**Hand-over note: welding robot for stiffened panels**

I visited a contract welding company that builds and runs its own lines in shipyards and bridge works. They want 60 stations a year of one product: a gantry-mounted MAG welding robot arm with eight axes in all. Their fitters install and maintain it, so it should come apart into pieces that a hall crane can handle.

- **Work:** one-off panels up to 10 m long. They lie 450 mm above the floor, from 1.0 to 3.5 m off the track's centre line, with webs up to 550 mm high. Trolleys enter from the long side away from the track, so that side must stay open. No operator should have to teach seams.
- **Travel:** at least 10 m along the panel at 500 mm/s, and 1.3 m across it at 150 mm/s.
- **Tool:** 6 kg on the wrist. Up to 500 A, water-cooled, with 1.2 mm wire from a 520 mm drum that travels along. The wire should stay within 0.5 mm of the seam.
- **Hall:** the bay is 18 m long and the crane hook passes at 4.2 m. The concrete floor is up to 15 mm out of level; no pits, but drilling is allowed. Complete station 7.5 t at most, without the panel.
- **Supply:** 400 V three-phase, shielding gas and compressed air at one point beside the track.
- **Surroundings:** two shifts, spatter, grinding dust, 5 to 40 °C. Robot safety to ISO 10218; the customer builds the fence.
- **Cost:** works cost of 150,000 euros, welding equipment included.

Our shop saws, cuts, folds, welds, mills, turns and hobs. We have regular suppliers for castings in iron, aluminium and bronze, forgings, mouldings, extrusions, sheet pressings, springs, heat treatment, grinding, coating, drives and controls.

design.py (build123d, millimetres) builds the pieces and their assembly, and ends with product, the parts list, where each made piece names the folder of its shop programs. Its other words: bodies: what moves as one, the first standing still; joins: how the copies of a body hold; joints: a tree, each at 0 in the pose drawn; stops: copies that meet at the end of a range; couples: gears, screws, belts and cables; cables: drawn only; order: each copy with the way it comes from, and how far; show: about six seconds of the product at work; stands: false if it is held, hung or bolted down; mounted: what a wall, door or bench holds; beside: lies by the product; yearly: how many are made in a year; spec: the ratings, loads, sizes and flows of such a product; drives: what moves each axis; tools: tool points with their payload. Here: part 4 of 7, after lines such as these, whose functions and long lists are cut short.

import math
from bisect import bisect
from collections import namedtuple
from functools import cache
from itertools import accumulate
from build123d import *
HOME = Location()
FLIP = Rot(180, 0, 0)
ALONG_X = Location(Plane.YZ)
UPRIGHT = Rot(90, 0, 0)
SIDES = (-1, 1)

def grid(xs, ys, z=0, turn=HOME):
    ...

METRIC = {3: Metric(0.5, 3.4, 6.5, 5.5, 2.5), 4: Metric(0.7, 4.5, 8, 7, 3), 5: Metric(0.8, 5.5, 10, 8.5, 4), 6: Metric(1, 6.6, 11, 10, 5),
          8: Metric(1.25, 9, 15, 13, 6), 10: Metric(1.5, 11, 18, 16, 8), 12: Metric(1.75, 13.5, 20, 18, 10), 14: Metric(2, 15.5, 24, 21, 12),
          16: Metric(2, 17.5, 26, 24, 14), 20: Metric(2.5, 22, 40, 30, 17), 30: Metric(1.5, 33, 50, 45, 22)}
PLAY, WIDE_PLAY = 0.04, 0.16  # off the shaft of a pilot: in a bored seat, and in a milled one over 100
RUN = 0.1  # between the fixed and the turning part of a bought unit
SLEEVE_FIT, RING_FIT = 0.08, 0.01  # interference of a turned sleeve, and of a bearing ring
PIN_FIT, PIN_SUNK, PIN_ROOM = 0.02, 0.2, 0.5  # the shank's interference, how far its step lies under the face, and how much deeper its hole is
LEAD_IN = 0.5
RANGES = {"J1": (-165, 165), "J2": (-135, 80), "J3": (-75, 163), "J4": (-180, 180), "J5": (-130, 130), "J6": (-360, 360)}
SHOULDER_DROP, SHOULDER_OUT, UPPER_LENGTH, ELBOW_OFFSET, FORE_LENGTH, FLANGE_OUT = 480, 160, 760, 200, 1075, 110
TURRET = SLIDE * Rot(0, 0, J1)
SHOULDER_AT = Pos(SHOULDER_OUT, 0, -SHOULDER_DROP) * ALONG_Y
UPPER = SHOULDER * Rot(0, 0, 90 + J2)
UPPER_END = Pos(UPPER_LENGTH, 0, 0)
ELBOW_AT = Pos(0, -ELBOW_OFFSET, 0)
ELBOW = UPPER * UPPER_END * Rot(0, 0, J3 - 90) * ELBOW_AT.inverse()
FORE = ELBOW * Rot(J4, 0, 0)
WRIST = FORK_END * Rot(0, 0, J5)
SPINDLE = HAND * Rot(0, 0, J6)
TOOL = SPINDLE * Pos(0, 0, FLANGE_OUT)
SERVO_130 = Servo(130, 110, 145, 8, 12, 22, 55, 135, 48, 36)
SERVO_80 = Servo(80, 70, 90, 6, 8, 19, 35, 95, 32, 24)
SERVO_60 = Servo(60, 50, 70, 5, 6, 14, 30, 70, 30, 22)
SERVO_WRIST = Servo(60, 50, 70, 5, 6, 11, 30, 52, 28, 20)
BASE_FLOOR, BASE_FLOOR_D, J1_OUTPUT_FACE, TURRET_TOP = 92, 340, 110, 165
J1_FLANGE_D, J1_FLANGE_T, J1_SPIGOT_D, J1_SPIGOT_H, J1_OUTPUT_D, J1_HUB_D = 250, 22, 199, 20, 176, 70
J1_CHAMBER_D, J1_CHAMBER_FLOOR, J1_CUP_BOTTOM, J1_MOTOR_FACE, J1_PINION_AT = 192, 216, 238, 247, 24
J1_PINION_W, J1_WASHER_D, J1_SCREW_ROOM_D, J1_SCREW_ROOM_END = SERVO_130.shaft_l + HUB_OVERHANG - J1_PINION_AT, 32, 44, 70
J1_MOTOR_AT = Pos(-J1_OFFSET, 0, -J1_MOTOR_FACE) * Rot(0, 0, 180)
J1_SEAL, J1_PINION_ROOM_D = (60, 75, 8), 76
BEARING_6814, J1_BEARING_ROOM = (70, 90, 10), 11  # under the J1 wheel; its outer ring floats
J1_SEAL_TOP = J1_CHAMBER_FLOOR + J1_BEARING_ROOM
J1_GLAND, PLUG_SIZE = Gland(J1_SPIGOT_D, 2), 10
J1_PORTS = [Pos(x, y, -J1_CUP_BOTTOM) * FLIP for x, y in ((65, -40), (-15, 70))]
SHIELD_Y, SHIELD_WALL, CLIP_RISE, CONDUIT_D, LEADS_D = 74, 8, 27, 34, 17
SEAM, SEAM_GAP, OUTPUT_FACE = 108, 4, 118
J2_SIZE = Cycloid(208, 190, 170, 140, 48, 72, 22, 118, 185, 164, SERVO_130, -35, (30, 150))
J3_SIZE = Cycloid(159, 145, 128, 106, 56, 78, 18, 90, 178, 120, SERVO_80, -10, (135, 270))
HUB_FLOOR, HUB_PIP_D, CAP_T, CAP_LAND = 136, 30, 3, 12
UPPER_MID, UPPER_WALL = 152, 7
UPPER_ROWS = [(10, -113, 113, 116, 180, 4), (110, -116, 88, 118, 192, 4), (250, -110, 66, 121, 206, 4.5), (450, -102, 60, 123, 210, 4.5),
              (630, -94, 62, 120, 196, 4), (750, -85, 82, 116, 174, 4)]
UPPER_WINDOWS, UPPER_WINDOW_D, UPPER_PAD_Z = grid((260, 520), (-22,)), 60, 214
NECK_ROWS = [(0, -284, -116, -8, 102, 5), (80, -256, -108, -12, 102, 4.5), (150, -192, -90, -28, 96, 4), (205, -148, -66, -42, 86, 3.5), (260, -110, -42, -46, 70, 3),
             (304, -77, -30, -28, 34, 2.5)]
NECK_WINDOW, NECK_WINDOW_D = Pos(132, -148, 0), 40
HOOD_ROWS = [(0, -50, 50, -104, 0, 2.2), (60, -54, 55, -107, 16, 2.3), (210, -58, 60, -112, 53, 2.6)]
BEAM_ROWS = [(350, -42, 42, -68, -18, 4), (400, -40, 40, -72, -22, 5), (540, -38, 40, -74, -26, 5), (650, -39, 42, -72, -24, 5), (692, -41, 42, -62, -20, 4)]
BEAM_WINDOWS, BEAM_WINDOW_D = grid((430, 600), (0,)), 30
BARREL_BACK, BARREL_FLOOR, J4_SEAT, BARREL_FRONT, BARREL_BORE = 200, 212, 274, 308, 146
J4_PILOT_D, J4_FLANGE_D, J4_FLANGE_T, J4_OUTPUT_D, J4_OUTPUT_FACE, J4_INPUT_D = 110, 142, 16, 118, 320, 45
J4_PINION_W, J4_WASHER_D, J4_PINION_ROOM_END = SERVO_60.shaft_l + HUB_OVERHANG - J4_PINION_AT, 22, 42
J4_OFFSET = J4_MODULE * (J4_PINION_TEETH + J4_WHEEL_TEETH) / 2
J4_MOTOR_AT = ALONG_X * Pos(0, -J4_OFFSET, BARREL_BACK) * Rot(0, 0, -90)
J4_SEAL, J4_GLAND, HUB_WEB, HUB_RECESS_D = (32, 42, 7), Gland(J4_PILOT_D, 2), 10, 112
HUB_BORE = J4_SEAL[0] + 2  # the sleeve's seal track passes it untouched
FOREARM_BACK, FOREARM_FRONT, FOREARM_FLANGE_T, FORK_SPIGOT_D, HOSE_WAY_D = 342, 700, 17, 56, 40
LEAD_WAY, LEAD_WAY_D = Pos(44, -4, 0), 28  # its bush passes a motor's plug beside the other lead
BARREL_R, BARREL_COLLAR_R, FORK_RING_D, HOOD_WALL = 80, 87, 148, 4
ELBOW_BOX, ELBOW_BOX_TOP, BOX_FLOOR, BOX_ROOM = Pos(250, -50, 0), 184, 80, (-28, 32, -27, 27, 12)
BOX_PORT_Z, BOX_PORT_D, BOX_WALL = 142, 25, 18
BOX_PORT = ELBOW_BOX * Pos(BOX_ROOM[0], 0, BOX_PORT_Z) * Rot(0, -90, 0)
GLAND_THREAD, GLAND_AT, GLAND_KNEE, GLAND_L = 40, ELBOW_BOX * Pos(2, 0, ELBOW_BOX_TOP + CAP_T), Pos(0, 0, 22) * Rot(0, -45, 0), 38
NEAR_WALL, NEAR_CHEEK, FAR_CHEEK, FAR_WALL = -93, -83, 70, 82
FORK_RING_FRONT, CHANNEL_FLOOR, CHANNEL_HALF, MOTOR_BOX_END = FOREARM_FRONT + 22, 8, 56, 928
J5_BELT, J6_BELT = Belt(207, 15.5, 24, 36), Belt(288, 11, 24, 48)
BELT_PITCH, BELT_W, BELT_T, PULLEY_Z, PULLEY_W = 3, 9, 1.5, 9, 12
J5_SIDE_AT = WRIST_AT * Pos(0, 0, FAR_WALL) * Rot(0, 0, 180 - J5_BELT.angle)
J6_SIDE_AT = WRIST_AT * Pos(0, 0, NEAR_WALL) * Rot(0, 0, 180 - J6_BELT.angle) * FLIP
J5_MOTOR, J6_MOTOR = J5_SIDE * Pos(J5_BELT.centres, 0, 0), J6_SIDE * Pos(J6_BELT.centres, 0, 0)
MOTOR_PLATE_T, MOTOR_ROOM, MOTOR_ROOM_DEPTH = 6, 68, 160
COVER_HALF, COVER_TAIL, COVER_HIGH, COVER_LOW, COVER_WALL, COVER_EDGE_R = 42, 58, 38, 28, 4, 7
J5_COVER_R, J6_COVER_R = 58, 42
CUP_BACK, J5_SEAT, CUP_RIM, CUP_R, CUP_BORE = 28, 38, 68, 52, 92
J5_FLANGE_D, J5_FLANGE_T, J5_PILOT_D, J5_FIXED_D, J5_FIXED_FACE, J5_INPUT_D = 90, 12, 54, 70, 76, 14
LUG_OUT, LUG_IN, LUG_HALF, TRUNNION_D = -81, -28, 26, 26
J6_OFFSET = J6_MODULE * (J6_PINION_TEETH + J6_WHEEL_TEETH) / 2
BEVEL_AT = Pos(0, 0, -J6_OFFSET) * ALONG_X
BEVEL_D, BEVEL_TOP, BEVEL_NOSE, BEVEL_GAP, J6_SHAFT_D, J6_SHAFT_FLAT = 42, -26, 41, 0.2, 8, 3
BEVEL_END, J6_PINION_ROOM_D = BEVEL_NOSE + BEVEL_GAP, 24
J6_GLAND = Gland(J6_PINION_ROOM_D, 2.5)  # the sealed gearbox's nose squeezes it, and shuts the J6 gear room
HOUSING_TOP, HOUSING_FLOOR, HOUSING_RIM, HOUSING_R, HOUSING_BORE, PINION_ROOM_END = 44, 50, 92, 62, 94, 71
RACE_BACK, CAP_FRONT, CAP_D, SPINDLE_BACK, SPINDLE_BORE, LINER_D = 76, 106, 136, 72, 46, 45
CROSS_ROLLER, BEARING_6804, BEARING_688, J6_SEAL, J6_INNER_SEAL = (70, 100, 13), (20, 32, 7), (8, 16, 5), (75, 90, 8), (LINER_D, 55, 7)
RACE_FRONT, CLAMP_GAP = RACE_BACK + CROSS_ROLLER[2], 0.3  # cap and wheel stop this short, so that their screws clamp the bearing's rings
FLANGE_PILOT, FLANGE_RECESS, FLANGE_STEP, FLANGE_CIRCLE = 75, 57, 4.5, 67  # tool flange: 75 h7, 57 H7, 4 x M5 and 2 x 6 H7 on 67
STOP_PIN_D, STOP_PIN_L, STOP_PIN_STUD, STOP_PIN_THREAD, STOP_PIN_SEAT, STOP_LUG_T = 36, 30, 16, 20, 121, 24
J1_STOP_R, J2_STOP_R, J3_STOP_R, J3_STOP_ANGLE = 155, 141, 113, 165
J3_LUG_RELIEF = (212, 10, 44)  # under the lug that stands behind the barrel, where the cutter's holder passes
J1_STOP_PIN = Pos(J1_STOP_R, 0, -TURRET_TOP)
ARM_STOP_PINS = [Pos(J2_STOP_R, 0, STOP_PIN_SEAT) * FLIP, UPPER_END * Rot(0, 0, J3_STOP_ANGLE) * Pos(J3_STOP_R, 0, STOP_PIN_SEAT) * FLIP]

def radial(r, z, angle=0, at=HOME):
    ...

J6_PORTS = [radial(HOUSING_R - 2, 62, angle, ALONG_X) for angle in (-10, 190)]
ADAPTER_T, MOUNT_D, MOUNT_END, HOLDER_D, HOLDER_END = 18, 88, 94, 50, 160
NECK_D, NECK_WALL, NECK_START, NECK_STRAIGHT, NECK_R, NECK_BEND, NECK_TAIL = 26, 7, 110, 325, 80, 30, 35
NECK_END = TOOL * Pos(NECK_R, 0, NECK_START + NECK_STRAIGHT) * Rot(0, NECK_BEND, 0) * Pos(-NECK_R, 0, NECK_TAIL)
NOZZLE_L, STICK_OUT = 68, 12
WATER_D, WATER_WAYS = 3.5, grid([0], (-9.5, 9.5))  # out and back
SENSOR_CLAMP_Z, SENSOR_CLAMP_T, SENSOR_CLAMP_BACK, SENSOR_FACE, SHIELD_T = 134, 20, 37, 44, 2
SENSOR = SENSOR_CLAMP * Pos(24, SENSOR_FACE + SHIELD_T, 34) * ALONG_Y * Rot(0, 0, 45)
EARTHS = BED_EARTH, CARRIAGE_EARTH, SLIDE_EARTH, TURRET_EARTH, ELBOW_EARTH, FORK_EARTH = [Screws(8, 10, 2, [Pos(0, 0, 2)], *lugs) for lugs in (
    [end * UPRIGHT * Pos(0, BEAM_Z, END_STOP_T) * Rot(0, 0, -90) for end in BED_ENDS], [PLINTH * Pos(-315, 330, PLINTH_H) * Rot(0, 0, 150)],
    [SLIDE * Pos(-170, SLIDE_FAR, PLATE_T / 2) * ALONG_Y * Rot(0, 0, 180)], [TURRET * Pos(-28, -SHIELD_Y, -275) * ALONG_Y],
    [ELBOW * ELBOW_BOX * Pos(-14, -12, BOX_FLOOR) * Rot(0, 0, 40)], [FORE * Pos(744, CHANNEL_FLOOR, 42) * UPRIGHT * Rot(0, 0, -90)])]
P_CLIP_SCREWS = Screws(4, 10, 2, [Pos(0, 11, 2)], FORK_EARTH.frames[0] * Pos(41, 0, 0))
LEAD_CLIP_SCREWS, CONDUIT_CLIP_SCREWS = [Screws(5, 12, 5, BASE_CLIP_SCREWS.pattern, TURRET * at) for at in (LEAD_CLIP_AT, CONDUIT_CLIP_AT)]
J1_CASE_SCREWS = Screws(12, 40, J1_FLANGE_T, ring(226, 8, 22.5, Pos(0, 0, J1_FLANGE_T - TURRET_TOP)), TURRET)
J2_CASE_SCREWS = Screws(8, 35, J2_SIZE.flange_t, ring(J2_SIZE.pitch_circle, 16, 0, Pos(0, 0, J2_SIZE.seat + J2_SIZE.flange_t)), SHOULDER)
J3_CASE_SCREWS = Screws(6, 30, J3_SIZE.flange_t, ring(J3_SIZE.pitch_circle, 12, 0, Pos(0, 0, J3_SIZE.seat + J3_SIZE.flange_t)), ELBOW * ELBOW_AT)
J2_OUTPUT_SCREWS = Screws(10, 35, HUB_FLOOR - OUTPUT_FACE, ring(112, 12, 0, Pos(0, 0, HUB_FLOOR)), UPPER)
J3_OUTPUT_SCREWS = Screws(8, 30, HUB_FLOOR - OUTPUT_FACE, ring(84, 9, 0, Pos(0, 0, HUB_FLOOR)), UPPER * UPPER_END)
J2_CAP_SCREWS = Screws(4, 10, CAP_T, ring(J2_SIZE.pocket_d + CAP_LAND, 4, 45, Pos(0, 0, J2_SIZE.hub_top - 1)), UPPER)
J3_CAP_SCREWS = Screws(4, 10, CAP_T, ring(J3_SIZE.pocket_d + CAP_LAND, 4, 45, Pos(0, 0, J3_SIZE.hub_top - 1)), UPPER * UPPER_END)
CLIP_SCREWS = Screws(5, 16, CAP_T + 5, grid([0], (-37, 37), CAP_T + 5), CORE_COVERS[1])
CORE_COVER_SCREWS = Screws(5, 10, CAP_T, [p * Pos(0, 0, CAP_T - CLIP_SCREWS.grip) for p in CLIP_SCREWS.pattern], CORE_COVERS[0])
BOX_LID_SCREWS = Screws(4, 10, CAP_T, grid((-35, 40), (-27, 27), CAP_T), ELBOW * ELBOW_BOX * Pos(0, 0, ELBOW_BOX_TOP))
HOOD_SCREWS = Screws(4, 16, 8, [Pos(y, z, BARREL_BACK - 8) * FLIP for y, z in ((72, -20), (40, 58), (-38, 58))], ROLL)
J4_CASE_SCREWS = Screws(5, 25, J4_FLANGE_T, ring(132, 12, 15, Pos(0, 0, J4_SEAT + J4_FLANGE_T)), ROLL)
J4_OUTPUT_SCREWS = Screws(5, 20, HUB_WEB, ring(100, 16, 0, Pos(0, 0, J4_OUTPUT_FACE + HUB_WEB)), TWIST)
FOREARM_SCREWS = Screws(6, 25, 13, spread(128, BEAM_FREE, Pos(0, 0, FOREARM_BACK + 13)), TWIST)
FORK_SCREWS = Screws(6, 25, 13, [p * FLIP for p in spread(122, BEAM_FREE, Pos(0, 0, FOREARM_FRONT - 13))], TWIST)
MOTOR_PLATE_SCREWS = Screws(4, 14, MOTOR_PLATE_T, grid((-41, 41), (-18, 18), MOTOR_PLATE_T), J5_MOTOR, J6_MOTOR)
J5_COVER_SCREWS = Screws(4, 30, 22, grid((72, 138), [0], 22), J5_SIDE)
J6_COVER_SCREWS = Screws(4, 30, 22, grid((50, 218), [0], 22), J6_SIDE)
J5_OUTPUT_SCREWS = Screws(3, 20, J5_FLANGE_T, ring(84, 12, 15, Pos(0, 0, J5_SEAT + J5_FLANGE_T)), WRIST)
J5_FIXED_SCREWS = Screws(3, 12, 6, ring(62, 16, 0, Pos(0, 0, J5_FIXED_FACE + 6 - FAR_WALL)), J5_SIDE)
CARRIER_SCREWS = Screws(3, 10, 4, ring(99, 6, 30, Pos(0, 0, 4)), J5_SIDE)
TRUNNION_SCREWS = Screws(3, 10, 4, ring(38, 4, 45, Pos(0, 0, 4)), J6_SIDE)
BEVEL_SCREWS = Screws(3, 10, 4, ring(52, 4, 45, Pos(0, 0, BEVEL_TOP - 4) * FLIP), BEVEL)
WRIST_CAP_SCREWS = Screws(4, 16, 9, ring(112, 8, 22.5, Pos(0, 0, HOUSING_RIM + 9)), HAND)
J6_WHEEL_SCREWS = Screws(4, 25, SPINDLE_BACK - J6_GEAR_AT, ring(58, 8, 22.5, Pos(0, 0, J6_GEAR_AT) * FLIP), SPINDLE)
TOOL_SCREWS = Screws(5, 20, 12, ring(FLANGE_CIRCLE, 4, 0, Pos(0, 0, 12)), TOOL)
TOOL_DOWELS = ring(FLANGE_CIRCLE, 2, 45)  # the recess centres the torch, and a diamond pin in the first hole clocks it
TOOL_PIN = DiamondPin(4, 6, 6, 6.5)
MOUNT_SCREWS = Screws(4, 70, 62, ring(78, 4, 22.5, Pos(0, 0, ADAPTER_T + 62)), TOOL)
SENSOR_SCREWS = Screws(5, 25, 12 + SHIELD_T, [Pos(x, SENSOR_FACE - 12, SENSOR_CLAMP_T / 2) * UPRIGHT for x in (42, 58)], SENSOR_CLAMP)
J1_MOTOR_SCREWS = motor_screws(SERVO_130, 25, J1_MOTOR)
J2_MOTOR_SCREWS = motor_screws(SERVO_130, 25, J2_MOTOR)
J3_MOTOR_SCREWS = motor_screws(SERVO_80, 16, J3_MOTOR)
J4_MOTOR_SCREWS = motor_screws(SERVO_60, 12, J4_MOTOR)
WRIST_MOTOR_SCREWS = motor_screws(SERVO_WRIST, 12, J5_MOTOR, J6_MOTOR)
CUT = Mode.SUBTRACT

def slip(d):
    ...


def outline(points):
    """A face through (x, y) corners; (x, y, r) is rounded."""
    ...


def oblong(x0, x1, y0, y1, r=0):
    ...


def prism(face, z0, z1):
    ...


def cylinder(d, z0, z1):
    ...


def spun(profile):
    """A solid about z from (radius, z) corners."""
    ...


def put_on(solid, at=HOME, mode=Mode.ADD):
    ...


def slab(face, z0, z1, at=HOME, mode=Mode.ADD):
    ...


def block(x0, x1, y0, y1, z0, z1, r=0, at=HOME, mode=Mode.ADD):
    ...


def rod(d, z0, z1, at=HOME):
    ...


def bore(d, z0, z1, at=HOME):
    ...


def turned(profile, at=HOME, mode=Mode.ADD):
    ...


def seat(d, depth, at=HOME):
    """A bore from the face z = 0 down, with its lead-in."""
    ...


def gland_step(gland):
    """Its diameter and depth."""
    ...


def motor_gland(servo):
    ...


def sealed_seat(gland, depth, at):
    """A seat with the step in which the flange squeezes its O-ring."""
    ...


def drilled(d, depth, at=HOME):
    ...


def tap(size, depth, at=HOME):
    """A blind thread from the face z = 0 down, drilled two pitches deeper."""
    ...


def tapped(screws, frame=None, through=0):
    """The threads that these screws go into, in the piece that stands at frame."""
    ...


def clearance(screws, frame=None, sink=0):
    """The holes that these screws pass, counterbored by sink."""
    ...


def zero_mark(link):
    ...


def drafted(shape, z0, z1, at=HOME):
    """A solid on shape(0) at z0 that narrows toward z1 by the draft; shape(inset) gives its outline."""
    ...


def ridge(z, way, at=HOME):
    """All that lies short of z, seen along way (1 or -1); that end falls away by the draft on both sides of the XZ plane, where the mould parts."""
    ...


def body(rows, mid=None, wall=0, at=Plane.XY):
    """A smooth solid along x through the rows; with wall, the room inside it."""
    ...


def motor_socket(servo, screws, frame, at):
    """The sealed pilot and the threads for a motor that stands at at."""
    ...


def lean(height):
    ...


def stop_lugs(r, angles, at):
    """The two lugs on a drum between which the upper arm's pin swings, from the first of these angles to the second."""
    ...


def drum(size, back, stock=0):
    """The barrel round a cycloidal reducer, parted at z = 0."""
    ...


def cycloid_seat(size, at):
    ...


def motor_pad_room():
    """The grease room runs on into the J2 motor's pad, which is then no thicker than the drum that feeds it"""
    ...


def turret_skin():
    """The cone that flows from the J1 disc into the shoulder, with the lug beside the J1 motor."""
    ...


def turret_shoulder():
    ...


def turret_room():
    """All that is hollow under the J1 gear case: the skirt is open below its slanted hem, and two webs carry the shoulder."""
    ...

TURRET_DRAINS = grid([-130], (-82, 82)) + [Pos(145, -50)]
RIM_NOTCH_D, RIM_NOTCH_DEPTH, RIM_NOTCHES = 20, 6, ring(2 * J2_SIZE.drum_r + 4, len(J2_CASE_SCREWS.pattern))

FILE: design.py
def turret_window():
    return Rot(0, 0, -28) * Pos(150, 0, -229) * ALONG_X * prism(oblong(-33, 33, -19, 19, 7), 0, 70)


@cache
def make_turret():
    with BuildPart() as turret:
        put_on(turret_skin())
        put_on(turret_room(), mode=CUT)
        put_on(turret_shoulder())
        block(-300, 300, -300, 300, -TURRET_TOP, 0, at=[HOME], mode=CUT)
        put_on(turret_window(), mode=CUT)
        sealed_seat(J1_GLAND, J1_SPIGOT_H + 1, Pos(0, 0, -TURRET_TOP))
        bore(J1_CHAMBER_D, -J1_CHAMBER_FLOOR, -TURRET_TOP)
        seat(BEARING_6814[1] + RING_FIT, J1_BEARING_ROOM, Pos(0, 0, -J1_CHAMBER_FLOOR))
        seat(J1_SEAL[1], J1_SEAL[2], Pos(0, 0, -J1_SEAL_TOP))
        bore(J1_SEAL[0] + 4, -J1_CUP_BOTTOM - 1, -J1_CHAMBER_FLOOR)
        bore(J1_PINION_ROOM_D, 0, SERVO_130.shaft_l + 3, J1_MOTOR_AT)
        bore(J1_SCREW_ROOM_D, 0, J1_SCREW_ROOM_END, J1_MOTOR_AT)
        motor_socket(SERVO_130, J1_MOTOR_SCREWS, TURRET, J1_MOTOR_AT)
        tapped(J1_CASE_SCREWS)
        tap(STOP_PIN_STUD, STOP_PIN_THREAD + 3, J1_STOP_PIN)
        zero_mark("turret")
        bore(9, -TURRET_TOP - 12, -TURRET_TOP, TURRET_DRAINS)
        bore(PLUG_SIZE, J1_CHAMBER_FLOOR - J1_CUP_BOTTOM, 0, J1_PORTS)
        for screws in (LEAD_CLIP_SCREWS, TURRET_EARTH):
            tapped(screws, TURRET, SHIELD_WALL)
        tapped(CONDUIT_CLIP_SCREWS, TURRET)
        cycloid_seat(J2_SIZE, SHOULDER_AT)
        put_on(motor_pad_room(), mode=CUT)
        tapped(J2_CASE_SCREWS, TURRET)
        bore(RIM_NOTCH_D, SEAM - RIM_NOTCH_DEPTH, SEAM, [SHOULDER_AT * at for at in RIM_NOTCHES])
        motor_socket(SERVO_130, J2_MOTOR_SCREWS, TURRET, SHOULDER_AT * Pos(0, 0, J2_SIZE.motor_face))
    return turret.part


# ================================================================ Arm: upper arm
HUBS = ((J2_SIZE, HOME), (J3_SIZE, UPPER_END))
UPPER_EYES = grid([490], (28, -10), UPPER_ROWS[3][3] - 2, FLIP)


@cache
def upper_arm_skin():
    face = SEAM + SEAM_GAP
    with BuildPart() as skin:
        put_on(body(UPPER_ROWS, UPPER_MID))
        for size, at in HUBS:
            r = size.drum_r
            turned([(0, face), (r, face), (r + 1.2, UPPER_MID), (r, size.hub_top, 14), (0, size.hub_top)], at)
            turned([(0, face), (20, face), (18, face + 12, 3), (0, face + 12)], at, CUT)
        turned([(0, 180), (50, 180), (47, UPPER_PAD_Z), (0, UPPER_PAD_Z)], UPPER_WINDOWS)
    return skin.part


@cache
def upper_arm_room():
    with BuildPart() as room:
        put_on(body(UPPER_ROWS, UPPER_MID, UPPER_WALL))
        for size, at in HUBS:
            bore(2 * size.drum_r - 16, 0, 300, at)
        bore(92, UPPER_PAD_Z - 18, 300, UPPER_WINDOWS)
        bore(26, -24, 0, UPPER_EYES)
        block(-45, 22, -22, 22, -STOP_PIN_THREAD - 16, 2, 15, ARM_STOP_PINS, CUT)
        turned([(0, 170), (UPPER_WINDOW_D / 2 + 1, 170), (UPPER_WINDOW_D / 2 - 1, UPPER_PAD_Z + 35), (0, UPPER_PAD_Z + 35)], UPPER_WINDOWS)
    return room.part


@cache
def make_upper_arm():
    with BuildPart() as arm:
        put_on(upper_arm_skin())
        put_on(upper_arm_room(), mode=CUT)
        for size, at in HUBS:
            seat(size.output_d, OUTPUT_FACE - SEAM - SEAM_GAP, at * Pos(0, 0, SEAM + SEAM_GAP) * FLIP)
            turned([(0, 250), (0, HUB_FLOOR + 3), (HUB_PIP_D / 2, HUB_FLOOR + 3), (HUB_PIP_D / 2, HUB_FLOOR), (size.pocket_d / 2, HUB_FLOOR), (size.pocket_d / 2, 250)], at, CUT)
            bore(METRIC[6].hole, SEAM, 250, at)  # holds it on the mill
            bore(size.pocket_d + 2 * CAP_LAND + 1, size.hub_top - 1 - CAP_T, 250, at)
        for screws in (J2_OUTPUT_SCREWS, J3_OUTPUT_SCREWS):
            clearance(screws, UPPER)
        for screws in (J2_CAP_SCREWS, J3_CAP_SCREWS, CORE_COVER_SCREWS, CLIP_SCREWS):
            tapped(screws, UPPER)
        tap(10, 15, UPPER_EYES)
        bore(STOP_PIN_D + 2, 0, 10, ARM_STOP_PINS)
        tap(STOP_PIN_STUD, STOP_PIN_THREAD + 3, ARM_STOP_PINS)
        zero_mark("upper arm")
    return arm.part


def hub_cap(size, screws):
    with BuildPart() as cap:
        rod(size.pocket_d + 2 * CAP_LAND, size.hub_top - 1 - CAP_T, size.hub_top - 1)
        clearance(screws)
    return cap.part


@cache
def make_shoulder_cap():
    return hub_cap(J2_SIZE, J2_CAP_SCREWS)


@cache
def make_elbow_cap():
    return hub_cap(J3_SIZE, J3_CAP_SCREWS)


@cache
def make_core_cover():
    with BuildPart() as cover:
        rod(92, 0, CAP_T)
        clearance(CLIP_SCREWS)
    return cover.part


# ================================================================ Arm: elbow
@cache
def elbow_skin(stock=0):
    back, front = BARREL_BACK - 2 * stock, BARREL_FRONT + 2 * stock
    with BuildPart() as skin:
        turned([(0, back), (BARREL_COLLAR_R, back), (BARREL_COLLAR_R, 228, 3), (81, 236, 3), (BARREL_R, front), (0, front)], ALONG_X)
        turned([(0, back), (58, back), (58, 214, 6), (38, 244, 10), (0, 250)], Pos(0, 0, -J4_OFFSET) * ALONG_X)
        if stock:
            put_on(ridge(back + 1, -1) & ridge(front - 2, 1), ALONG_X, Mode.INTERSECT)
        put_on(body(NECK_ROWS, 0))
        put_on(drum(J3_SIZE, J3_SIZE.motor_face, stock), ELBOW_AT)
        stop_lugs(J3_STOP_R, [J3_STOP_ANGLE + 90 - end for end in RANGES["J3"][::-1]], ELBOW_AT)
        put_on(drafted(lambda i: oblong(i - 49, 55 - i, i - 41, 41 - i, 24 - i), 0, ELBOW_BOX_TOP + stock, ELBOW_BOX))
    return skin.part


def elbow_window():
    return NECK_WINDOW * spun([(0, -60), (NECK_WINDOW_D / 2 - 1, -60), (NECK_WINDOW_D / 2 + 1, 0), (NECK_WINDOW_D / 2 - 3, 135), (0, 135)])


@cache
def elbow_room():
    with BuildPart() as room:
        put_on(body(NECK_ROWS, 0, 6))
        bore(2 * J3_SIZE.drum_r - 6, -50, 150, ELBOW_AT)
        block(BARREL_BACK + 10, 400, -300, 100, BOX_FLOOR - 10, 200, at=[HOME], mode=CUT)
        turned([(0, 100), (BARREL_COLLAR_R + 7, 100), (BARREL_COLLAR_R + 7, BARREL_BACK + 9), (66, BARREL_BACK + 9), (66, 256), (200, 256), (200, 400), (0, 400)], ALONG_X, CUT)
        put_on(elbow_window())
    return room.part


@cache
def make_elbow_housing():
    with BuildPart() as elbow:
        put_on(elbow_skin())
        put_on(elbow_room(), mode=CUT)
        bore(*J3_LUG_RELIEF, ALONG_X)
        bore(2 * BARREL_COLLAR_R + 1, BARREL_BACK - 60, BARREL_BACK, ALONG_X)
        bore(2 * J3_SIZE.drum_r - 5, J3_SIZE.motor_face - 10, J3_SIZE.motor_face, ELBOW_AT)
        cycloid_seat(J3_SIZE, ELBOW_AT)
        tapped(J3_CASE_SCREWS, ELBOW)
        motor_socket(SERVO_80, J3_MOTOR_SCREWS, ELBOW, ELBOW_AT * Pos(0, 0, J3_SIZE.motor_face))
        seat(BARREL_BORE, BARREL_FRONT - J4_SEAT, ALONG_X * Pos(0, 0, BARREL_FRONT))
        sealed_seat(J4_GLAND, J4_SEAT - BARREL_FLOOR, ALONG_X * Pos(0, 0, J4_SEAT))
        bore(J4_SEAL[1], BARREL_FLOOR - J4_SEAL[2], BARREL_FLOOR, ALONG_X)
        bore(J4_SEAL[0] + 3, BARREL_BACK, BARREL_FLOOR, ALONG_X)
        sealed_seat(motor_gland(SERVO_60), J4_PINION_ROOM_END, J4_MOTOR_AT * FLIP)
        for screws in (J4_CASE_SCREWS, J4_MOTOR_SCREWS, HOOD_SCREWS, BOX_LID_SCREWS, ELBOW_EARTH):
            tapped(screws, ELBOW)
        slab(oblong(*BOX_ROOM), BOX_FLOOR, ELBOW_BOX_TOP, [ELBOW_BOX], CUT)
        bore(BOX_PORT_D, -3, BOX_WALL + 3, BOX_PORT)
        zero_mark("elbow")
    return elbow.part


@cache
def make_box_lid():
    with BuildPart() as lid:
        block(-44, 50, -36, 36, 0, CAP_T, 19)
        clearance(BOX_LID_SCREWS)
        bore(GLAND_THREAD + 0.5, -CAP_T, 0, BOX_LID_SCREWS.frames[0].inverse() * ELBOW * GLAND_AT)
    return lid.part


@cache
def make_conduit_gland():
    knee = GLAND_KNEE.position.Z
    mitre = Pos(0, 0, knee) * Rot(0, -22.5, 0) * prism(oblong(-60, 60, -60, 60), 0, 80)
    elbow = lambda d, z0: [cylinder(d, z0, 2 * knee) - mitre, GLAND_KNEE * cylinder(d, -knee, GLAND_L) & mitre]
    with BuildPart() as gland:  # grips the conduit's ribs and lets it swivel
        add(elbow(CONDUIT_D + 8, 0))
        rod(48, 0, 5)
        rod(GLAND_THREAD, -12, 0)
        add(elbow(CONDUIT_D, -12), mode=CUT)
    return gland.part


HOOD_WINDOW, HOOD_WINDOW_D, HOOD_PORT, HOOD_PORT_D = Pos(142, -4, 0), 84, Pos(95, 0, 0), 30
HOOD_TABS = [ALONG_X * p * Pos(0, 0, -HOOD_SCREWS.grip) for p in HOOD_SCREWS.pattern]


@cache
def hood_skin(stock=0, wall=0):
    """The round cover behind the elbow with its three tabs; with wall, the room inside, which is open toward the barrel."""
    rim = BARREL_BACK + stock + wall
    with BuildPart() as hood:
        put_on(body(HOOD_ROWS, wall=wall))
        turned([(0, wall), (62 - wall, wall + 8, 30), (75 - wall, wall + 60), (150, rim), (0, rim)], Pos(0, 0, -J4_OFFSET) * ALONG_X, Mode.INTERSECT)
        for tab in HOOD_TABS * (not wall):
            inward = math.degrees(math.atan2(-tab.position.Z - 15, -tab.position.Y))
            put_on(drafted(lambda i: oblong(i - 7, 26, i - 7, 7 - i, 6), stock, -HOOD_SCREWS.grip, Pos(tab.position) * ALONG_X * Rot(0, 0, inward)))
    return hood.part


@cache
def make_motor_hood():
    with BuildPart() as hood:
        put_on(hood_skin())
        put_on(hood_skin(0, HOOD_WALL), mode=CUT)
        bore(HOOD_WINDOW_D, -130, -60, HOOD_WINDOW)
        bore(HOOD_PORT_D, -10, 60, HOOD_PORT)
        clearance(HOOD_SCREWS, ELBOW)
    return hood.part


J4_HUB_PROFILE = [(HUB_BORE / 2, J4_OUTPUT_FACE), (J4_OUTPUT_D / 2, J4_OUTPUT_FACE), (J4_OUTPUT_D / 2, BARREL_FRONT + 2 + LEAD_IN), (J4_OUTPUT_D / 2 + LEAD_IN, BARREL_FRONT + 2),
                  (BARREL_R - 1, BARREL_FRONT + 2), (BARREL_R - 1, FOREARM_BACK), (HUB_RECESS_D / 2 + LEAD_IN, FOREARM_BACK), (HUB_RECESS_D / 2, FOREARM_BACK - LEAD_IN),
                  (HUB_RECESS_D / 2, J4_OUTPUT_FACE + HUB_WEB), (HUB_BORE / 2 + LEAD_IN, J4_OUTPUT_FACE + HUB_WEB), (HUB_BORE / 2, J4_OUTPUT_FACE + HUB_WEB - LEAD_IN)]
J4_TRACK_R, J4_PRESS_R = J4_SEAL[0] / 2, (HUB_BORE + SLEEVE_FIT) / 2
J4_SLEEVE_PROFILE = [(12.5, BARREL_BACK - 2), (15, BARREL_BACK - 2), (J4_TRACK_R, BARREL_BACK + 1), (J4_TRACK_R, J4_OUTPUT_FACE - 1), (J4_PRESS_R - LEAD_IN, J4_OUTPUT_FACE - 1),
                     (J4_PRESS_R, J4_OUTPUT_FACE), (J4_PRESS_R, J4_OUTPUT_FACE + HUB_WEB),
                     (21, J4_OUTPUT_FACE + HUB_WEB), (21, J4_OUTPUT_FACE + HUB_WEB + 4), (14.5, J4_OUTPUT_FACE + HUB_WEB + 4), (12.5, J4_OUTPUT_FACE + HUB_WEB + 2)]


@cache
def make_j4_hub():
    with BuildPart() as hub:
        turned(J4_HUB_PROFILE)
        clearance(J4_OUTPUT_SCREWS)
        tapped(FOREARM_SCREWS)
        zero_mark("hub")
    return hub.part


@cache
def make_j4_sleeve():
    with BuildPart() as sleeve:
        turned(J4_SLEEVE_PROFILE)
    return sleeve.part


# ================================================================ Arm: forearm and fork
ACROSS_Y = ALONG_X * Rot(0, 0, 90)
BEAM_PLANE = Plane((0, 0, 0), (1, 0, 0), (0, -1, 0))
SCREW_SEATS, SEAT_FLOOR = [(x, x + 24) for x in (FOREARM_BACK + FOREARM_SCREWS.grip, FOREARM_FRONT - FORK_SCREWS.grip - 24)], 44


def beam_loft(wall=0):
    return body([(x, z0, z1, -y1, -y0, n) for x, y0, y1, z0, z1, n in BEAM_ROWS], 0, wall, BEAM_PLANE)


@cache
def forearm_skin():
    """A beam that passes to one side of the axis and leaves the way open for a hose, between two round flanges."""
    back, front = FOREARM_BACK + FOREARM_FLANGE_T, FOREARM_FRONT - FOREARM_FLANGE_T
    with BuildPart() as skin:
        put_on(beam_loft())
        put_on(cylinder(2 * BARREL_R - 2, FOREARM_BACK, back + 1) & ridge(back, 1), ACROSS_Y)
        put_on(cylinder(FORK_RING_D, FOREARM_FRONT, front - 1) & ridge(front, -1), ACROSS_Y)
    return skin.part


@cache
def forearm_room():
    with BuildPart() as room:
        put_on(beam_loft(5) & prism(oblong(FOREARM_BACK + 28, FOREARM_FRONT - 28, -100, 100), -100, 100))
        put_on(cylinder(BEAM_WINDOW_D, -45, 10), BEAM_WINDOWS)
    return room.part


@cache
def make_forearm():
    spigot = slip(HUB_RECESS_D) / 2
    with BuildPart() as forearm:
        put_on(forearm_skin())
        put_on(forearm_room(), mode=CUT)
        turned([(0, FOREARM_BACK - 3), (spigot, FOREARM_BACK - 3), (spigot, FOREARM_BACK), (0, FOREARM_BACK)], ALONG_X)
        bore(HOSE_WAY_D - 8, FOREARM_BACK - 3, FOREARM_FRONT, ALONG_X)
        seat(FORK_SPIGOT_D, 4, ALONG_X * Pos(0, 0, FOREARM_FRONT))
        bore(LEAD_WAY_D, FOREARM_FRONT - 25, FOREARM_FRONT, ALONG_X * LEAD_WAY)
        for x0, x1 in SCREW_SEATS:
            block(x0, x1, 0, 100, -100, 100, 10, [UPRIGHT], CUT)
            for s in SIDES:
                block(x0, x1, -100, 100, s * SEAT_FLOOR, s * 100, 10, [UPRIGHT], CUT)
        for screws in (FOREARM_SCREWS, FORK_SCREWS):
            clearance(screws, FORE)
    return forearm.part


def cover_outline(belt, r, inset=0):
    """Round at the wrist's axis and square behind the motor."""
    r, half, tail, corner = r - inset, COVER_HALF - inset, belt.centres + COVER_TAIL - inset, 18 - inset
    bulge = corner * (1 - math.sqrt(0.5))
    return Face(Wire([Edge.make_three_point_arc((0, r), (-r, 0), (0, -r)), Edge.make_line((0, -r), (tail - corner, -half)),
                      Edge.make_three_point_arc((tail - corner, -half), (tail - bulge, bulge - half), (tail, corner - half)), Edge.make_line((tail, corner - half), (tail, half - corner)),
                      Edge.make_three_point_arc((tail, half - corner), (tail - bulge, half - bulge), (tail - corner, half)), Edge.make_line((tail - corner, half), (0, r))]))


FORK_SIDES = ((J5_BELT, J5_COVER_R, J5_SIDE_AT, FAR_WALL), (J6_BELT, J6_COVER_R, J6_SIDE_AT, -NEAR_WALL))


@cache
def fork_skin():
    with BuildPart() as skin:
        put_on(body([(FOREARM_FRONT + 10, -71, 72, -71, 71, 2.1), (780, -56, 80, -78, 76, 2.8), (880, -16, 84, -84, 78, 4)], 0))
        turned([(0, FOREARM_FRONT), (FORK_RING_D / 2, FOREARM_FRONT), (FORK_RING_D / 2, FORK_RING_FRONT + 2, 4), (0, FORK_RING_FRONT + 2)], ALONG_X)
        for belt, r, at, depth in FORK_SIDES:
            put_on(drafted(lambda i: cover_outline(belt, r, i - lean(depth)), -depth, 0, at))
        for z in (NEAR_WALL + 6, FAR_WALL - 3):
            put_on(drafted(lambda i: oblong(FOREARM_FRONT + 8 + i, MOTOR_BOX_END + 6, i, 102 - i, 24), 0, z))
    return skin.part


@cache
def fork_gap():
    """The hose channel over the motors, which opens out between the cheeks."""
    plan = [(FORK_RING_FRONT, -CHANNEL_HALF, 8), (880, -CHANNEL_HALF, 20), (MOTOR_BOX_END + 12, NEAR_CHEEK, 20), (1200, NEAR_CHEEK),
            (1200, FAR_CHEEK), (MOTOR_BOX_END + 12, FAR_CHEEK, 20), (880, CHANNEL_HALF, 20), (FORK_RING_FRONT, CHANNEL_HALF, 8)]
    with BuildPart() as gap:
        slab(outline(plan), -150, 150, UPRIGHT)
        block(600, MOTOR_BOX_END, CHANNEL_FLOOR, 200, -120, 120, 12, mode=CUT)
    return gap.part


@cache
def fork_motor_rooms():
    half = MOTOR_ROOM / 2
    with BuildPart() as rooms:
        for belt, _, at, _ in FORK_SIDES:
            block(belt.centres - half, belt.centres + half, -half, half, -MOTOR_ROOM_DEPTH, 4, 8, at)
        block(800, 870, 35, 75, -60, 55, 5)
    return rooms.part


@cache
def make_wrist_fork():
    spigot = (FORK_SPIGOT_D - PLAY) / 2
    with BuildPart() as fork:
        put_on(fork_skin())
        put_on(fork_gap(), mode=CUT)
        put_on(fork_motor_rooms(), mode=CUT)
        turned([(0, FOREARM_FRONT - 3), (spigot, FOREARM_FRONT - 3), (spigot, FOREARM_FRONT), (0, FOREARM_FRONT)], ALONG_X)
        bore(HOSE_WAY_D, FOREARM_FRONT - 3, FORK_RING_FRONT + 12, ALONG_X)
        drilled(LEAD_WAY_D - 4, 62, ALONG_X * LEAD_WAY * Pos(0, 0, FOREARM_FRONT) * FLIP)
        seat(J5_FLANGE_D + 1, FAR_WALL - FAR_CHEEK, J5_SIDE_AT)
        seat(TRUNNION_D, NEAR_CHEEK - NEAR_WALL, J6_SIDE_AT)
        tapped(FORK_SCREWS, FORE)
        zero_mark("fork")
        for screws in (FORK_EARTH, P_CLIP_SCREWS):
            tapped(screws, FORE)
        for motor in (J5_MOTOR, J6_MOTOR):
            tapped(MOTOR_PLATE_SCREWS, J5_MOTOR * motor.inverse() * FORE)
        for screws in (J5_COVER_SCREWS, J6_COVER_SCREWS):
            tap(screws.size, 14, [p * Pos(0, 0, -screws.grip) for p in screws.seen_from(FORE)])
        for screws in (CARRIER_SCREWS, TRUNNION_SCREWS):
            tapped(screws, FORE, FAR_WALL - FAR_CHEEK)
    return fork.part


@cache
def make_motor_plate():
    with BuildPart() as plate:
        block(-48, 48, -32, 32, 0, MOTOR_PLATE_T, 12)
        seat(SERVO_WRIST.pilot, MOTOR_PLATE_T, FLIP)
        tapped(WRIST_MOTOR_SCREWS, through=MOTOR_PLATE_T)
        bore(5.5, -MOTOR_PLATE_T, 0, MOTOR_PLATE_SCREWS.pattern)  # wide, to tension the belt
    return plate.part


def cover_skin(belt, r, stock=0, wall=0):
    """High over the motor's shaft, and sloping down toward the wrist; with wall, the room inside."""
    roof = UPRIGHT * prism(outline([(-80, COVER_LOW - 3 - wall), (115, COVER_HIGH - wall, 800 - wall), (400, COVER_HIGH - wall), (400, -10), (-80, -10)]), -80, 80)
    skin = (drafted(lambda i: cover_outline(belt, r, i + wall - lean(stock)), -stock, 50) & roof).solid()
    return skin.fillet(COVER_EDGE_R - wall, [edge for edge in skin.edges() if edge.bounding_box().min.Z > 5])


def cover_bosses(screws, stock=0):
    """They reach into the roof's wall."""
    high = lambda x: min(COVER_LOW - 5 + (x + 80) * (COVER_HIGH - COVER_LOW + 3) / 195, COVER_HIGH - 2)
    return [Pos(x, 0) * spun([(0, -stock), (6 - lean(stock), -stock), (6 + lean(high(x)), high(x)), (0, high(x))]) for x in (p.position.X for p in screws.pattern)]


def belt_cover(belt, r, screws):
    with BuildPart() as cover:
        put_on(cover_skin(belt, r))
        put_on(cover_skin(belt, r, 5, COVER_WALL), mode=CUT)
        add(cover_bosses(screws))
        clearance(screws, sink=COVER_HIGH)
    return cover.part


@cache
def make_j5_belt_cover():
    return belt_cover(J5_BELT, J5_COVER_R, J5_COVER_SCREWS)


@cache
def make_j6_belt_cover():
    return belt_cover(J6_BELT, J6_COVER_R, J6_COVER_SCREWS)


CARRIER_PROFILE = [(11, J5_FIXED_FACE - FAR_WALL), (J5_FIXED_D / 2, J5_FIXED_FACE - FAR_WALL), (J5_FIXED_D / 2, -9.5), (J5_FIXED_D / 2 + LEAD_IN, -10),
                   ((J5_FLANGE_D - PLAY) / 2, -10), ((J5_FLANGE_D + 1 - PLAY) / 2, -9.5), ((J5_FLANGE_D + 1 - PLAY) / 2, 0), (53, 0), (53, 4), (11, 4)]
# The reducer alone locates the wrist along J5: the near bearing slides on its journal, 1 clear of the shoulder
JOURNAL_ROOT = NEAR_WALL - LUG_OUT + 1
TRUNNION_END, JOURNAL_R, SHAFT_SEAT_R = NEAR_WALL - LUG_OUT - BEARING_6804[2], (BEARING_6804[0] - RING_FIT) / 2, (BEARING_688[1] - RING_FIT) / 2
TRUNNION_PROFILE = [(6.5, TRUNNION_END), (9.5, TRUNNION_END), (JOURNAL_R, TRUNNION_END + LEAD_IN), (JOURNAL_R, JOURNAL_ROOT), (11.8, JOURNAL_ROOT),
                    ((TRUNNION_D - PLAY) / 2, JOURNAL_ROOT + 1.2), ((TRUNNION_D - PLAY) / 2, 0), (24, 0), (24, 4), (SHAFT_SEAT_R + LEAD_IN, 4), (SHAFT_SEAT_R, 3.5),
                    (SHAFT_SEAT_R, 4 - BEARING_688[2]), (6.5, 4 - BEARING_688[2])]
J6_SHAFT_END = NEAR_WALL + J6_OFFSET - 4
J6_SHAFT_FLATS = ((J6_SHAFT_END, J6_SHAFT_END + 18), (PULLEY_Z, PULLEY_Z + PULLEY_W + LEAD_IN))
# Its tip passes the bearing freely and slides into the gearbox; its collar is the shoulder of bearing and pulley
J6_TIP_R, J6_SHAFT_R = slip(J6_SHAFT_D) / 2, J6_SHAFT_D / 2
J6_SEAT_R = J6_SHAFT_R + 0.003  # k5

J6_SHAFT_PROFILE = [(0, J6_SHAFT_END), (J6_TIP_R - 1, J6_SHAFT_END), (J6_TIP_R, J6_SHAFT_END + 1.5), (J6_TIP_R, -2), (J6_SEAT_R, -1.5), (J6_SEAT_R, 4), (5, 4), (5, PULLEY_Z),
                    (J6_SHAFT_R, PULLEY_Z), (J6_SHAFT_R, PULLEY_Z + PULLEY_W), (J6_SHAFT_R - LEAD_IN, PULLEY_Z + PULLEY_W + LEAD_IN), (0, PULLEY_Z + PULLEY_W + LEAD_IN)]


@cache
def make_j5_carrier():
    with BuildPart() as carrier:
        turned(CARRIER_PROFILE)
        clearance(J5_FIXED_SCREWS, sink=6)
        clearance(CARRIER_SCREWS)
    return carrier.part


@cache
def make_trunnion():
    with BuildPart() as trunnion:
        turned(TRUNNION_PROFILE)
        clearance(TRUNNION_SCREWS)
    return trunnion.part


@cache
def make_j6_input_shaft():
    with BuildPart() as shaft:
        turned(J6_SHAFT_PROFILE)
        for z0, z1 in J6_SHAFT_FLATS:
            block(J6_SHAFT_FLAT, J6_SHAFT_D, -J6_SHAFT_D, J6_SHAFT_D, z0, z1, mode=CUT)
    return shaft.part


# ================================================================ Arm: wrist
def wrist_lug(stock=0):
    """The block for the bevel stage and the J5 bearing, in two halves."""
    def shape(i):
        back, out = (BEVEL_TOP - stock + i, LUG_OUT - stock + i) if stock else (BEVEL_TOP, LUG_OUT)
        return outline([(back, out), (64 - stock - i * (not stock), out), (80 - i, LUG_OUT + 16), (80 - i, LUG_IN - i), (back, LUG_IN - i)])

    return [drafted(shape, 0, s * LUG_HALF, UPRIGHT) for s in SIDES]


@cache
def wrist_skin():
    with BuildPart() as skin:
        put_on(spun([(0, HOUSING_TOP - 3), (HOUSING_R - 2, HOUSING_TOP - 3, 12), (HOUSING_R, HOUSING_RIM), (0, HOUSING_RIM)]) & ridge(HOUSING_TOP - 2, -1), ACROSS_Y)
        put_on(spun([(0, CUP_BACK - 3), (CUP_R, CUP_BACK - 3, 7), (CUP_R, CUP_RIM), (0, CUP_RIM)]) & ridge(CUP_BACK - 2, -1))
        add(wrist_lug())
        for s in SIDES:
            put_on(drafted(lambda i: oblong(30, 66 - i, CUP_BACK + i, CUP_RIM - 8 - i, 6), 0, 22 * s, UPRIGHT))
    return skin.part


@cache
def make_wrist_body():
    step_d, step_depth = gland_step(J6_GLAND)
    with BuildPart() as wrist:
        add(wrist_skin())
        seat(CROSS_ROLLER[1] - RING_FIT, HOUSING_RIM - RACE_BACK, ALONG_X * Pos(0, 0, HOUSING_RIM))
        bore(HOUSING_BORE, HOUSING_FLOOR, RACE_BACK, ALONG_X)
        bore(PLUG_SIZE, -15, 3, J6_PORTS)
        zero_mark("wrist")
        bore(LINER_D, HOUSING_TOP - 3, HOUSING_FLOOR, ALONG_X)
        seat(CUP_BORE, CUP_RIM - J5_SEAT, Pos(0, 0, CUP_RIM))
        seat(J5_PILOT_D, 3, Pos(0, 0, J5_SEAT))
        seat(BEVEL_D, BEVEL_END - BEVEL_TOP, BEVEL_AT * Pos(0, 0, BEVEL_TOP) * FLIP)
        bore(step_d, BEVEL_NOSE, BEVEL_NOSE + step_depth, BEVEL_AT)
        bore(J6_PINION_ROOM_D, BEVEL_END, PINION_ROOM_END, BEVEL_AT)
        seat(BEARING_6804[1] - RING_FIT, BEARING_6804[2], Pos(0, 0, LUG_OUT) * FLIP)
        bore(27, LUG_OUT, -J6_OFFSET - 8)
        tapped(J5_OUTPUT_SCREWS, WRIST, J5_SEAT - CUP_BACK + 2)
        for screws in (BEVEL_SCREWS, WRIST_CAP_SCREWS):
            tapped(screws, WRIST)
    return wrist.part


CAP_SPIGOT_R, CAP_BACK, SEAL_Z = slip(CROSS_ROLLER[1]) / 2, HOUSING_RIM + CLAMP_GAP, CAP_FRONT - J6_SEAL[2] - 1  # the spigot is set in liquid gasket
WRIST_CAP_PROFILE = [(41, RACE_FRONT + 2), (46, RACE_FRONT + 2), (46, RACE_FRONT), (CAP_SPIGOT_R - LEAD_IN, RACE_FRONT), (CAP_SPIGOT_R, RACE_FRONT + LEAD_IN),
                     (CAP_SPIGOT_R, CAP_BACK), (CAP_D / 2, CAP_BACK), (CAP_D / 2, CAP_FRONT - 1), (CAP_D / 2 - 1, CAP_FRONT),
                     (J6_SEAL[1] / 2 + LEAD_IN, CAP_FRONT), (J6_SEAL[1] / 2, CAP_FRONT - 1), (J6_SEAL[1] / 2, SEAL_Z), (41, SEAL_Z)]
SPINDLE_R, RECESS_FLOOR, INNER_SEAL_R = (CROSS_ROLLER[0] + RING_FIT) / 2, FLANGE_OUT - FLANGE_STEP, J6_INNER_SEAL[1] / 2
TOOL_FLANGE_PROFILE = [(SPINDLE_BORE / 2, SPINDLE_BACK), (SPINDLE_R - LEAD_IN, SPINDLE_BACK), (SPINDLE_R, SPINDLE_BACK + LEAD_IN), (SPINDLE_R, RACE_FRONT), (FLANGE_PILOT / 2, RACE_FRONT),
                       (FLANGE_PILOT / 2, FLANGE_OUT - LEAD_IN), (FLANGE_PILOT / 2 - LEAD_IN, FLANGE_OUT), (FLANGE_RECESS / 2, FLANGE_OUT), (FLANGE_RECESS / 2, RECESS_FLOOR),
                       (INNER_SEAL_R + LEAD_IN, RECESS_FLOOR), (INNER_SEAL_R, RECESS_FLOOR - LEAD_IN), (INNER_SEAL_R, RECESS_FLOOR - J6_INNER_SEAL[2]),
                       (SPINDLE_BORE / 2, RECESS_FLOOR - J6_INNER_SEAL[2])]


@cache
def make_wrist_cap():
    with BuildPart() as cap:
        turned(WRIST_CAP_PROFILE)
        clearance(WRIST_CAP_SCREWS, sink=6)
        zero_mark("cap")
    return cap.part


@cache
def make_tool_flange():
    with BuildPart() as flange:
        turned(TOOL_FLANGE_PROFILE)
        tapped(J6_WHEEL_SCREWS)
        tapped(TOOL_SCREWS, SPINDLE)
        drilled(TOOL_PIN.shank_d, TOOL_PIN.shank_l + PIN_ROOM, [Pos(0, 0, FLANGE_OUT) * p for p in TOOL_DOWELS])
    return flange.part


# The liner's collar is caught between the gear room's floor and the J6 wheel; the tool flange's inner seal runs on its end
LINER_R = (LINER_D + SLEEVE_FIT) / 2
# Its mouth is flared, so that the hose meets no edge
LINER_PROFILE = [(20, HOUSING_TOP + 5), (20.5, HOUSING_TOP + 0.5), (21.5, HOUSING_TOP - 1), (LINER_R - LEAD_IN, HOUSING_TOP - 1), (LINER_R, HOUSING_TOP), (LINER_R, HOUSING_FLOOR),
                 (23.5, HOUSING_FLOOR), (23.5, HOUSING_FLOOR + 1.5), (LINER_D / 2, HOUSING_FLOOR + 1.5), (LINER_D / 2, 103), (LINER_D / 2 - 0.7, 105), (20.7, 105), (20, 103)]


@cache
def make_hose_liner():
    with BuildPart() as liner:
        turned(LINER_PROFILE)
    return liner.part


# ================================================================ Torch
ADAPTER_PROFILE = [(21, -3), (FLANGE_RECESS / 2 - LEAD_IN, -3), ((FLANGE_RECESS - PLAY) / 2, -2.5), ((FLANGE_RECESS - PLAY) / 2, 0), (MOUNT_D / 2 - 1, 0), (MOUNT_D / 2, 1),
                   (MOUNT_D / 2, ADAPTER_T), (21.5, ADAPTER_T), (21, ADAPTER_T - LEAD_IN)]
CLAMP_SET_SCREW = Pos(0, 0, SENSOR_CLAMP_T / 2) * Rot(0, -90, 0) * Pos(0, 0, SENSOR_CLAMP_BACK - 2)  # its tip stands in a hole of the holder, and clocks the sensor
SWITCH_SOCKET = radial(MOUNT_D / 2 + 14, 85, 160)


@cache
def make_torch_adapter():
    with BuildPart() as adapter:
        turned(ADAPTER_PROFILE)
        clearance(TOOL_SCREWS, sink=8)
        drilled(TOOL_PIN.head_d, 7, TOOL_DOWELS[0] * FLIP)
        tapped(MOUNT_SCREWS)
        zero_mark("adapter")
    return adapter.part


@cache
def make_collision_mount():
    r = MOUNT_D / 2
    with BuildPart() as mount:
        turned([(6, ADAPTER_T - 3), (21 - PLAY, ADAPTER_T - 3), (21 - PLAY, ADAPTER_T), (r + 2, ADAPTER_T), (r + 2, 40), (r, 42), (r, 50), (r + 3, 52), (r + 3, 80), (6, 80)])
        clearance(MOUNT_SCREWS)
        bore(WATER_D, 0, MOUNT_END, WATER_WAYS)
    return mount.part


@cache
def make_mount_boot():
    with BuildPart() as boot:
        turned([(6, 80), (MOUNT_D / 2 + 3, 80), (MOUNT_D / 2 + 3, MOUNT_END, 5), (6, MOUNT_END)])
        bore(METRIC[4].sink, 0, 20, MOUNT_SCREWS.pattern)
        bore(WATER_D, 0, MOUNT_END, WATER_WAYS)
        rod(10, -14, 0, SWITCH_SOCKET)
    return boot.part


def neck_key(play=0, mode=Mode.ADD):
    block(NECK_D / 2 - 2, NECK_D / 2 + 2 + play, -2 - play, 2 + play, NECK_START, HOLDER_END, mode=mode)


@cache
def make_neck_holder():
    with BuildPart() as holder:  # an insulating body round the current's socket
        turned([(0, MOUNT_END), (HOLDER_D / 2, MOUNT_END), (HOLDER_D / 2, HOLDER_END - 3), (HOLDER_D / 2 - 3, HOLDER_END), (0, HOLDER_END)])
        bore(NECK_D, NECK_START, HOLDER_END)
        neck_key(PLAY / 2, CUT)
        bore(NECK_D - 2 * NECK_WALL, MOUNT_END, NECK_START)
        bore(WATER_D, MOUNT_END, NECK_START, WATER_WAYS)
        bore(6 + RUN, -12, 0, Pos(0, 0, SENSOR_CLAMP_Z) * CLAMP_SET_SCREW)
    return holder.part


@cache
def make_torch_neck():
    with BuildPart() as neck:  # its conductor, insulation and outer tube are drawn as one
        with BuildLine(Plane.XZ) as path:
            straight = Line((0, NECK_START), (0, NECK_START + NECK_STRAIGHT))
            bend = JernArc(straight @ 1, straight % 1, NECK_R, -NECK_BEND)
        with BuildSketch(Plane.XY.offset(NECK_START)):
            Circle(NECK_D / 2)
            Circle(NECK_D / 2 - NECK_WALL, mode=CUT)
            with Locations(*WATER_WAYS):
                Circle(WATER_D / 2, mode=CUT)
        sweep(path=path.line)
        rod(NECK_D, -NECK_TAIL, 0, TOOL.inverse() * NECK_END)
        bore(NECK_D - 2 * NECK_WALL, -NECK_TAIL, 0, TOOL.inverse() * NECK_END)
        bore(14, -16, 0, TOOL.inverse() * NECK_END)
        bore(WATER_D, -NECK_TAIL, -10, [TOOL.inverse() * NECK_END * at for at in WATER_WAYS])
        turned([(8.5, -14), (11.5, -14), (11.5, -3), (8.5, -3)], TOOL.inverse() * NECK_END, CUT)  # the water jacket round the tip holder
        neck_key()
    return neck.part


@cache
def make_tip_holder():
    with BuildPart() as holder:
        turned([(3.5, -12), (7, -12), (7, 0), (9, 0), (9, 14), (6, 16), (6, 42), (3, 42), (3, 32), (2, 32), (2, 29), (3.5, 27)])
        bore(2, 0, 10, [Pos(0, 0, 24) * Rot(0, 0, a) * ALONG_X for a in range(0, 360, 90)])
    return holder.part


@cache
def make_contact_tip():
    with BuildPart() as tip:
        turned([(0.7, 35), (3, 35), (3, 42), (4, 42), (4, 60), (2, NOZZLE_L - 1), (0.7, NOZZLE_L - 1)])
    return tip.part


@cache
def make_gas_nozzle():
    with BuildPart() as nozzle:
        turned([(9, 0), (13.5, 0), (13.5, 18), (12.5, 20), (12.5, 48), (9.5, NOZZLE_L), (8, NOZZLE_L), (10.5, 48), (10.5, 16), (9, 14)])
    return nozzle.part


def sensor_clamp_outline():
    r = HOLDER_D / 2 + 7
    return outline([(-SENSOR_CLAMP_BACK, -r, 12), (r, -r, 12), (r, SENSOR_FACE - 12, 5), (68, SENSOR_FACE - 12, 2), (68, SENSOR_FACE, 2), (-SENSOR_CLAMP_BACK, SENSOR_FACE, 6)])


@cache
def make_sensor_clamp():
    with BuildPart() as clamp:  # insulates the sensor from the welding current
        slab(sensor_clamp_outline(), 0, SENSOR_CLAMP_T)
        seat(HOLDER_D + 0.1, SENSOR_CLAMP_T, FLIP)
        bore(6, -16, 2, CLAMP_SET_SCREW)
        clearance(SENSOR_SCREWS)
    return clamp.part


@cache
def make_seam_sensor():
    with BuildPart() as sensor:
        block(-62, 56, -52, 56, 0, 44, 6)
        tapped(SENSOR_SCREWS, SENSOR)
    return sensor.part


@cache
def make_spatter_shield():
    with BuildPart() as shield:
        block(-66, 58, -60, 14, -SHIELD_T, 0, 2)
        clearance(SENSOR_SCREWS, SENSOR)
    return shield.part


# ================================================================ Parts list
S235, S355, SHAFT_STEEL, GEAR_STEEL, STAINLESS = "mild steel S235", "structural steel S355", "alloy steel 42CrMo4", "case-hardening steel 16MnCr5", "stainless steel 304"
IRON, CAST_ALUMINIUM, ALUMINIUM = "ductile iron", "aluminium A356", "aluminium 6061-T6"
ORANGE, GREY, BLACK, BLUE = "#e0532f paint", "#c3c4b6 paint", "#1c1d20 paint", "#1d3f8f paint"
BED_BLUE, FOOT_GREY, CABINET_GREY, BASE_BLACK = "#3d4655 paint", "#73787b paint", "#b4b6b4 paint", "#1b1e26 paint"
RAIL_REDUCER, SLIDE_REDUCER = "planetary gearbox 142, 20:1, 650 N m", "planetary gearbox 115, 40:1, 260 N m"
J1_REDUCER = "hollow cycloidal reducer, size 100, 36.75:1, 980 N m, with main bearings; flanges to drawing"
J2_REDUCER = "cycloidal reducer, size 100, 121:1, 1000 N m, with main bearings; flanges to drawing"
J3_REDUCER = "cycloidal reducer, size 42, 126:1, 412 N m, with main bearings; flanges to drawing"
J4_REDUCER = "hollow strain wave reducer SHF-32-50-2UH, 76 N m, with crossed rollers"
J5_REDUCER = "strain wave reducer SHG-20-50-2UJ, 33 N m, with crossed rollers"
J6_REDUCER = "right-angle planetary gearbox 42, 5:1 behind a 1:1 spiral bevel, 15 N m rated, 27 N m peak, 4 arcmin"
THIN_BEARING = "thin-section ball bearing 6814, 70 x 90 x 10"
J5_BEARING = "sealed ball bearing 6804-2RS, 20 x 32 x 7"
INPUT_BEARING = "sealed ball bearing 688-2RS C3, 8 x 16 x 5"  # both rings are tight, so it has the larger radial clearance
J6_BEARING = "crossed roller bearing CRBH 7013, 70 x 100 x 13, one-piece rings, preloaded"
CLEANING_STATION, POWER_SOURCE = "torch cleaning station 24 V: reamer motor, cutter and sprayer", "MAG power source 500 A with cooler, 400 V"
CONTROLS = "eight-axis robot controller 400 V 8 kVA with drive cabinet, main switch, fuses and two-channel emergency stop"
OIL_PUMP, CAMERA = "electric lubricator 24 V 20 W", "3D line-laser scanner 24 V 30 W"
RAIL_CARRIER = "steel energy chain 54 x 120, R 200, 6.9 m long, self-supporting over 6.5 m, with strain relief at both ends"
SLIDE_CARRIER = "polyamide energy chain 38 x 116, R 200, 1.5 m long, with strain relief and brass inserts at both ends"
STATION = "operator's post 24 V with two-channel emergency stop, and teach pendant with its own stop and a three-position enabling switch"
TORCH = "water-cooled robot MAG torch, 500 A at 100 % duty: collision mount with switch, insulated holder, and keyed, insulated neck"
PIECES, AT, BODIES = {}, {}, {"bed": []}


def made(material, finish):
    return {"material": material, "finish": finish}


def bought(name, finish, grams, threads=()):
    return {"bought": name, "finish": finish, "grams": grams, **({"threads": list(threads)} if threads else {})}


def standard(name, finish="blackened steel"):
    return {"bought": name, "finish": finish}


def diamond_pin(size, grams):
    return bought("hardened steel diamond locating pin, small head %g x %g, ground press-fit shank %g x %g" % size, "steel", grams)


def lip_seal(size):
    return dict(bought("radial lip seal DIN 3760 %d x %d x %d" % size, "black rubber", size[1] // 4), material="rubber NBR")
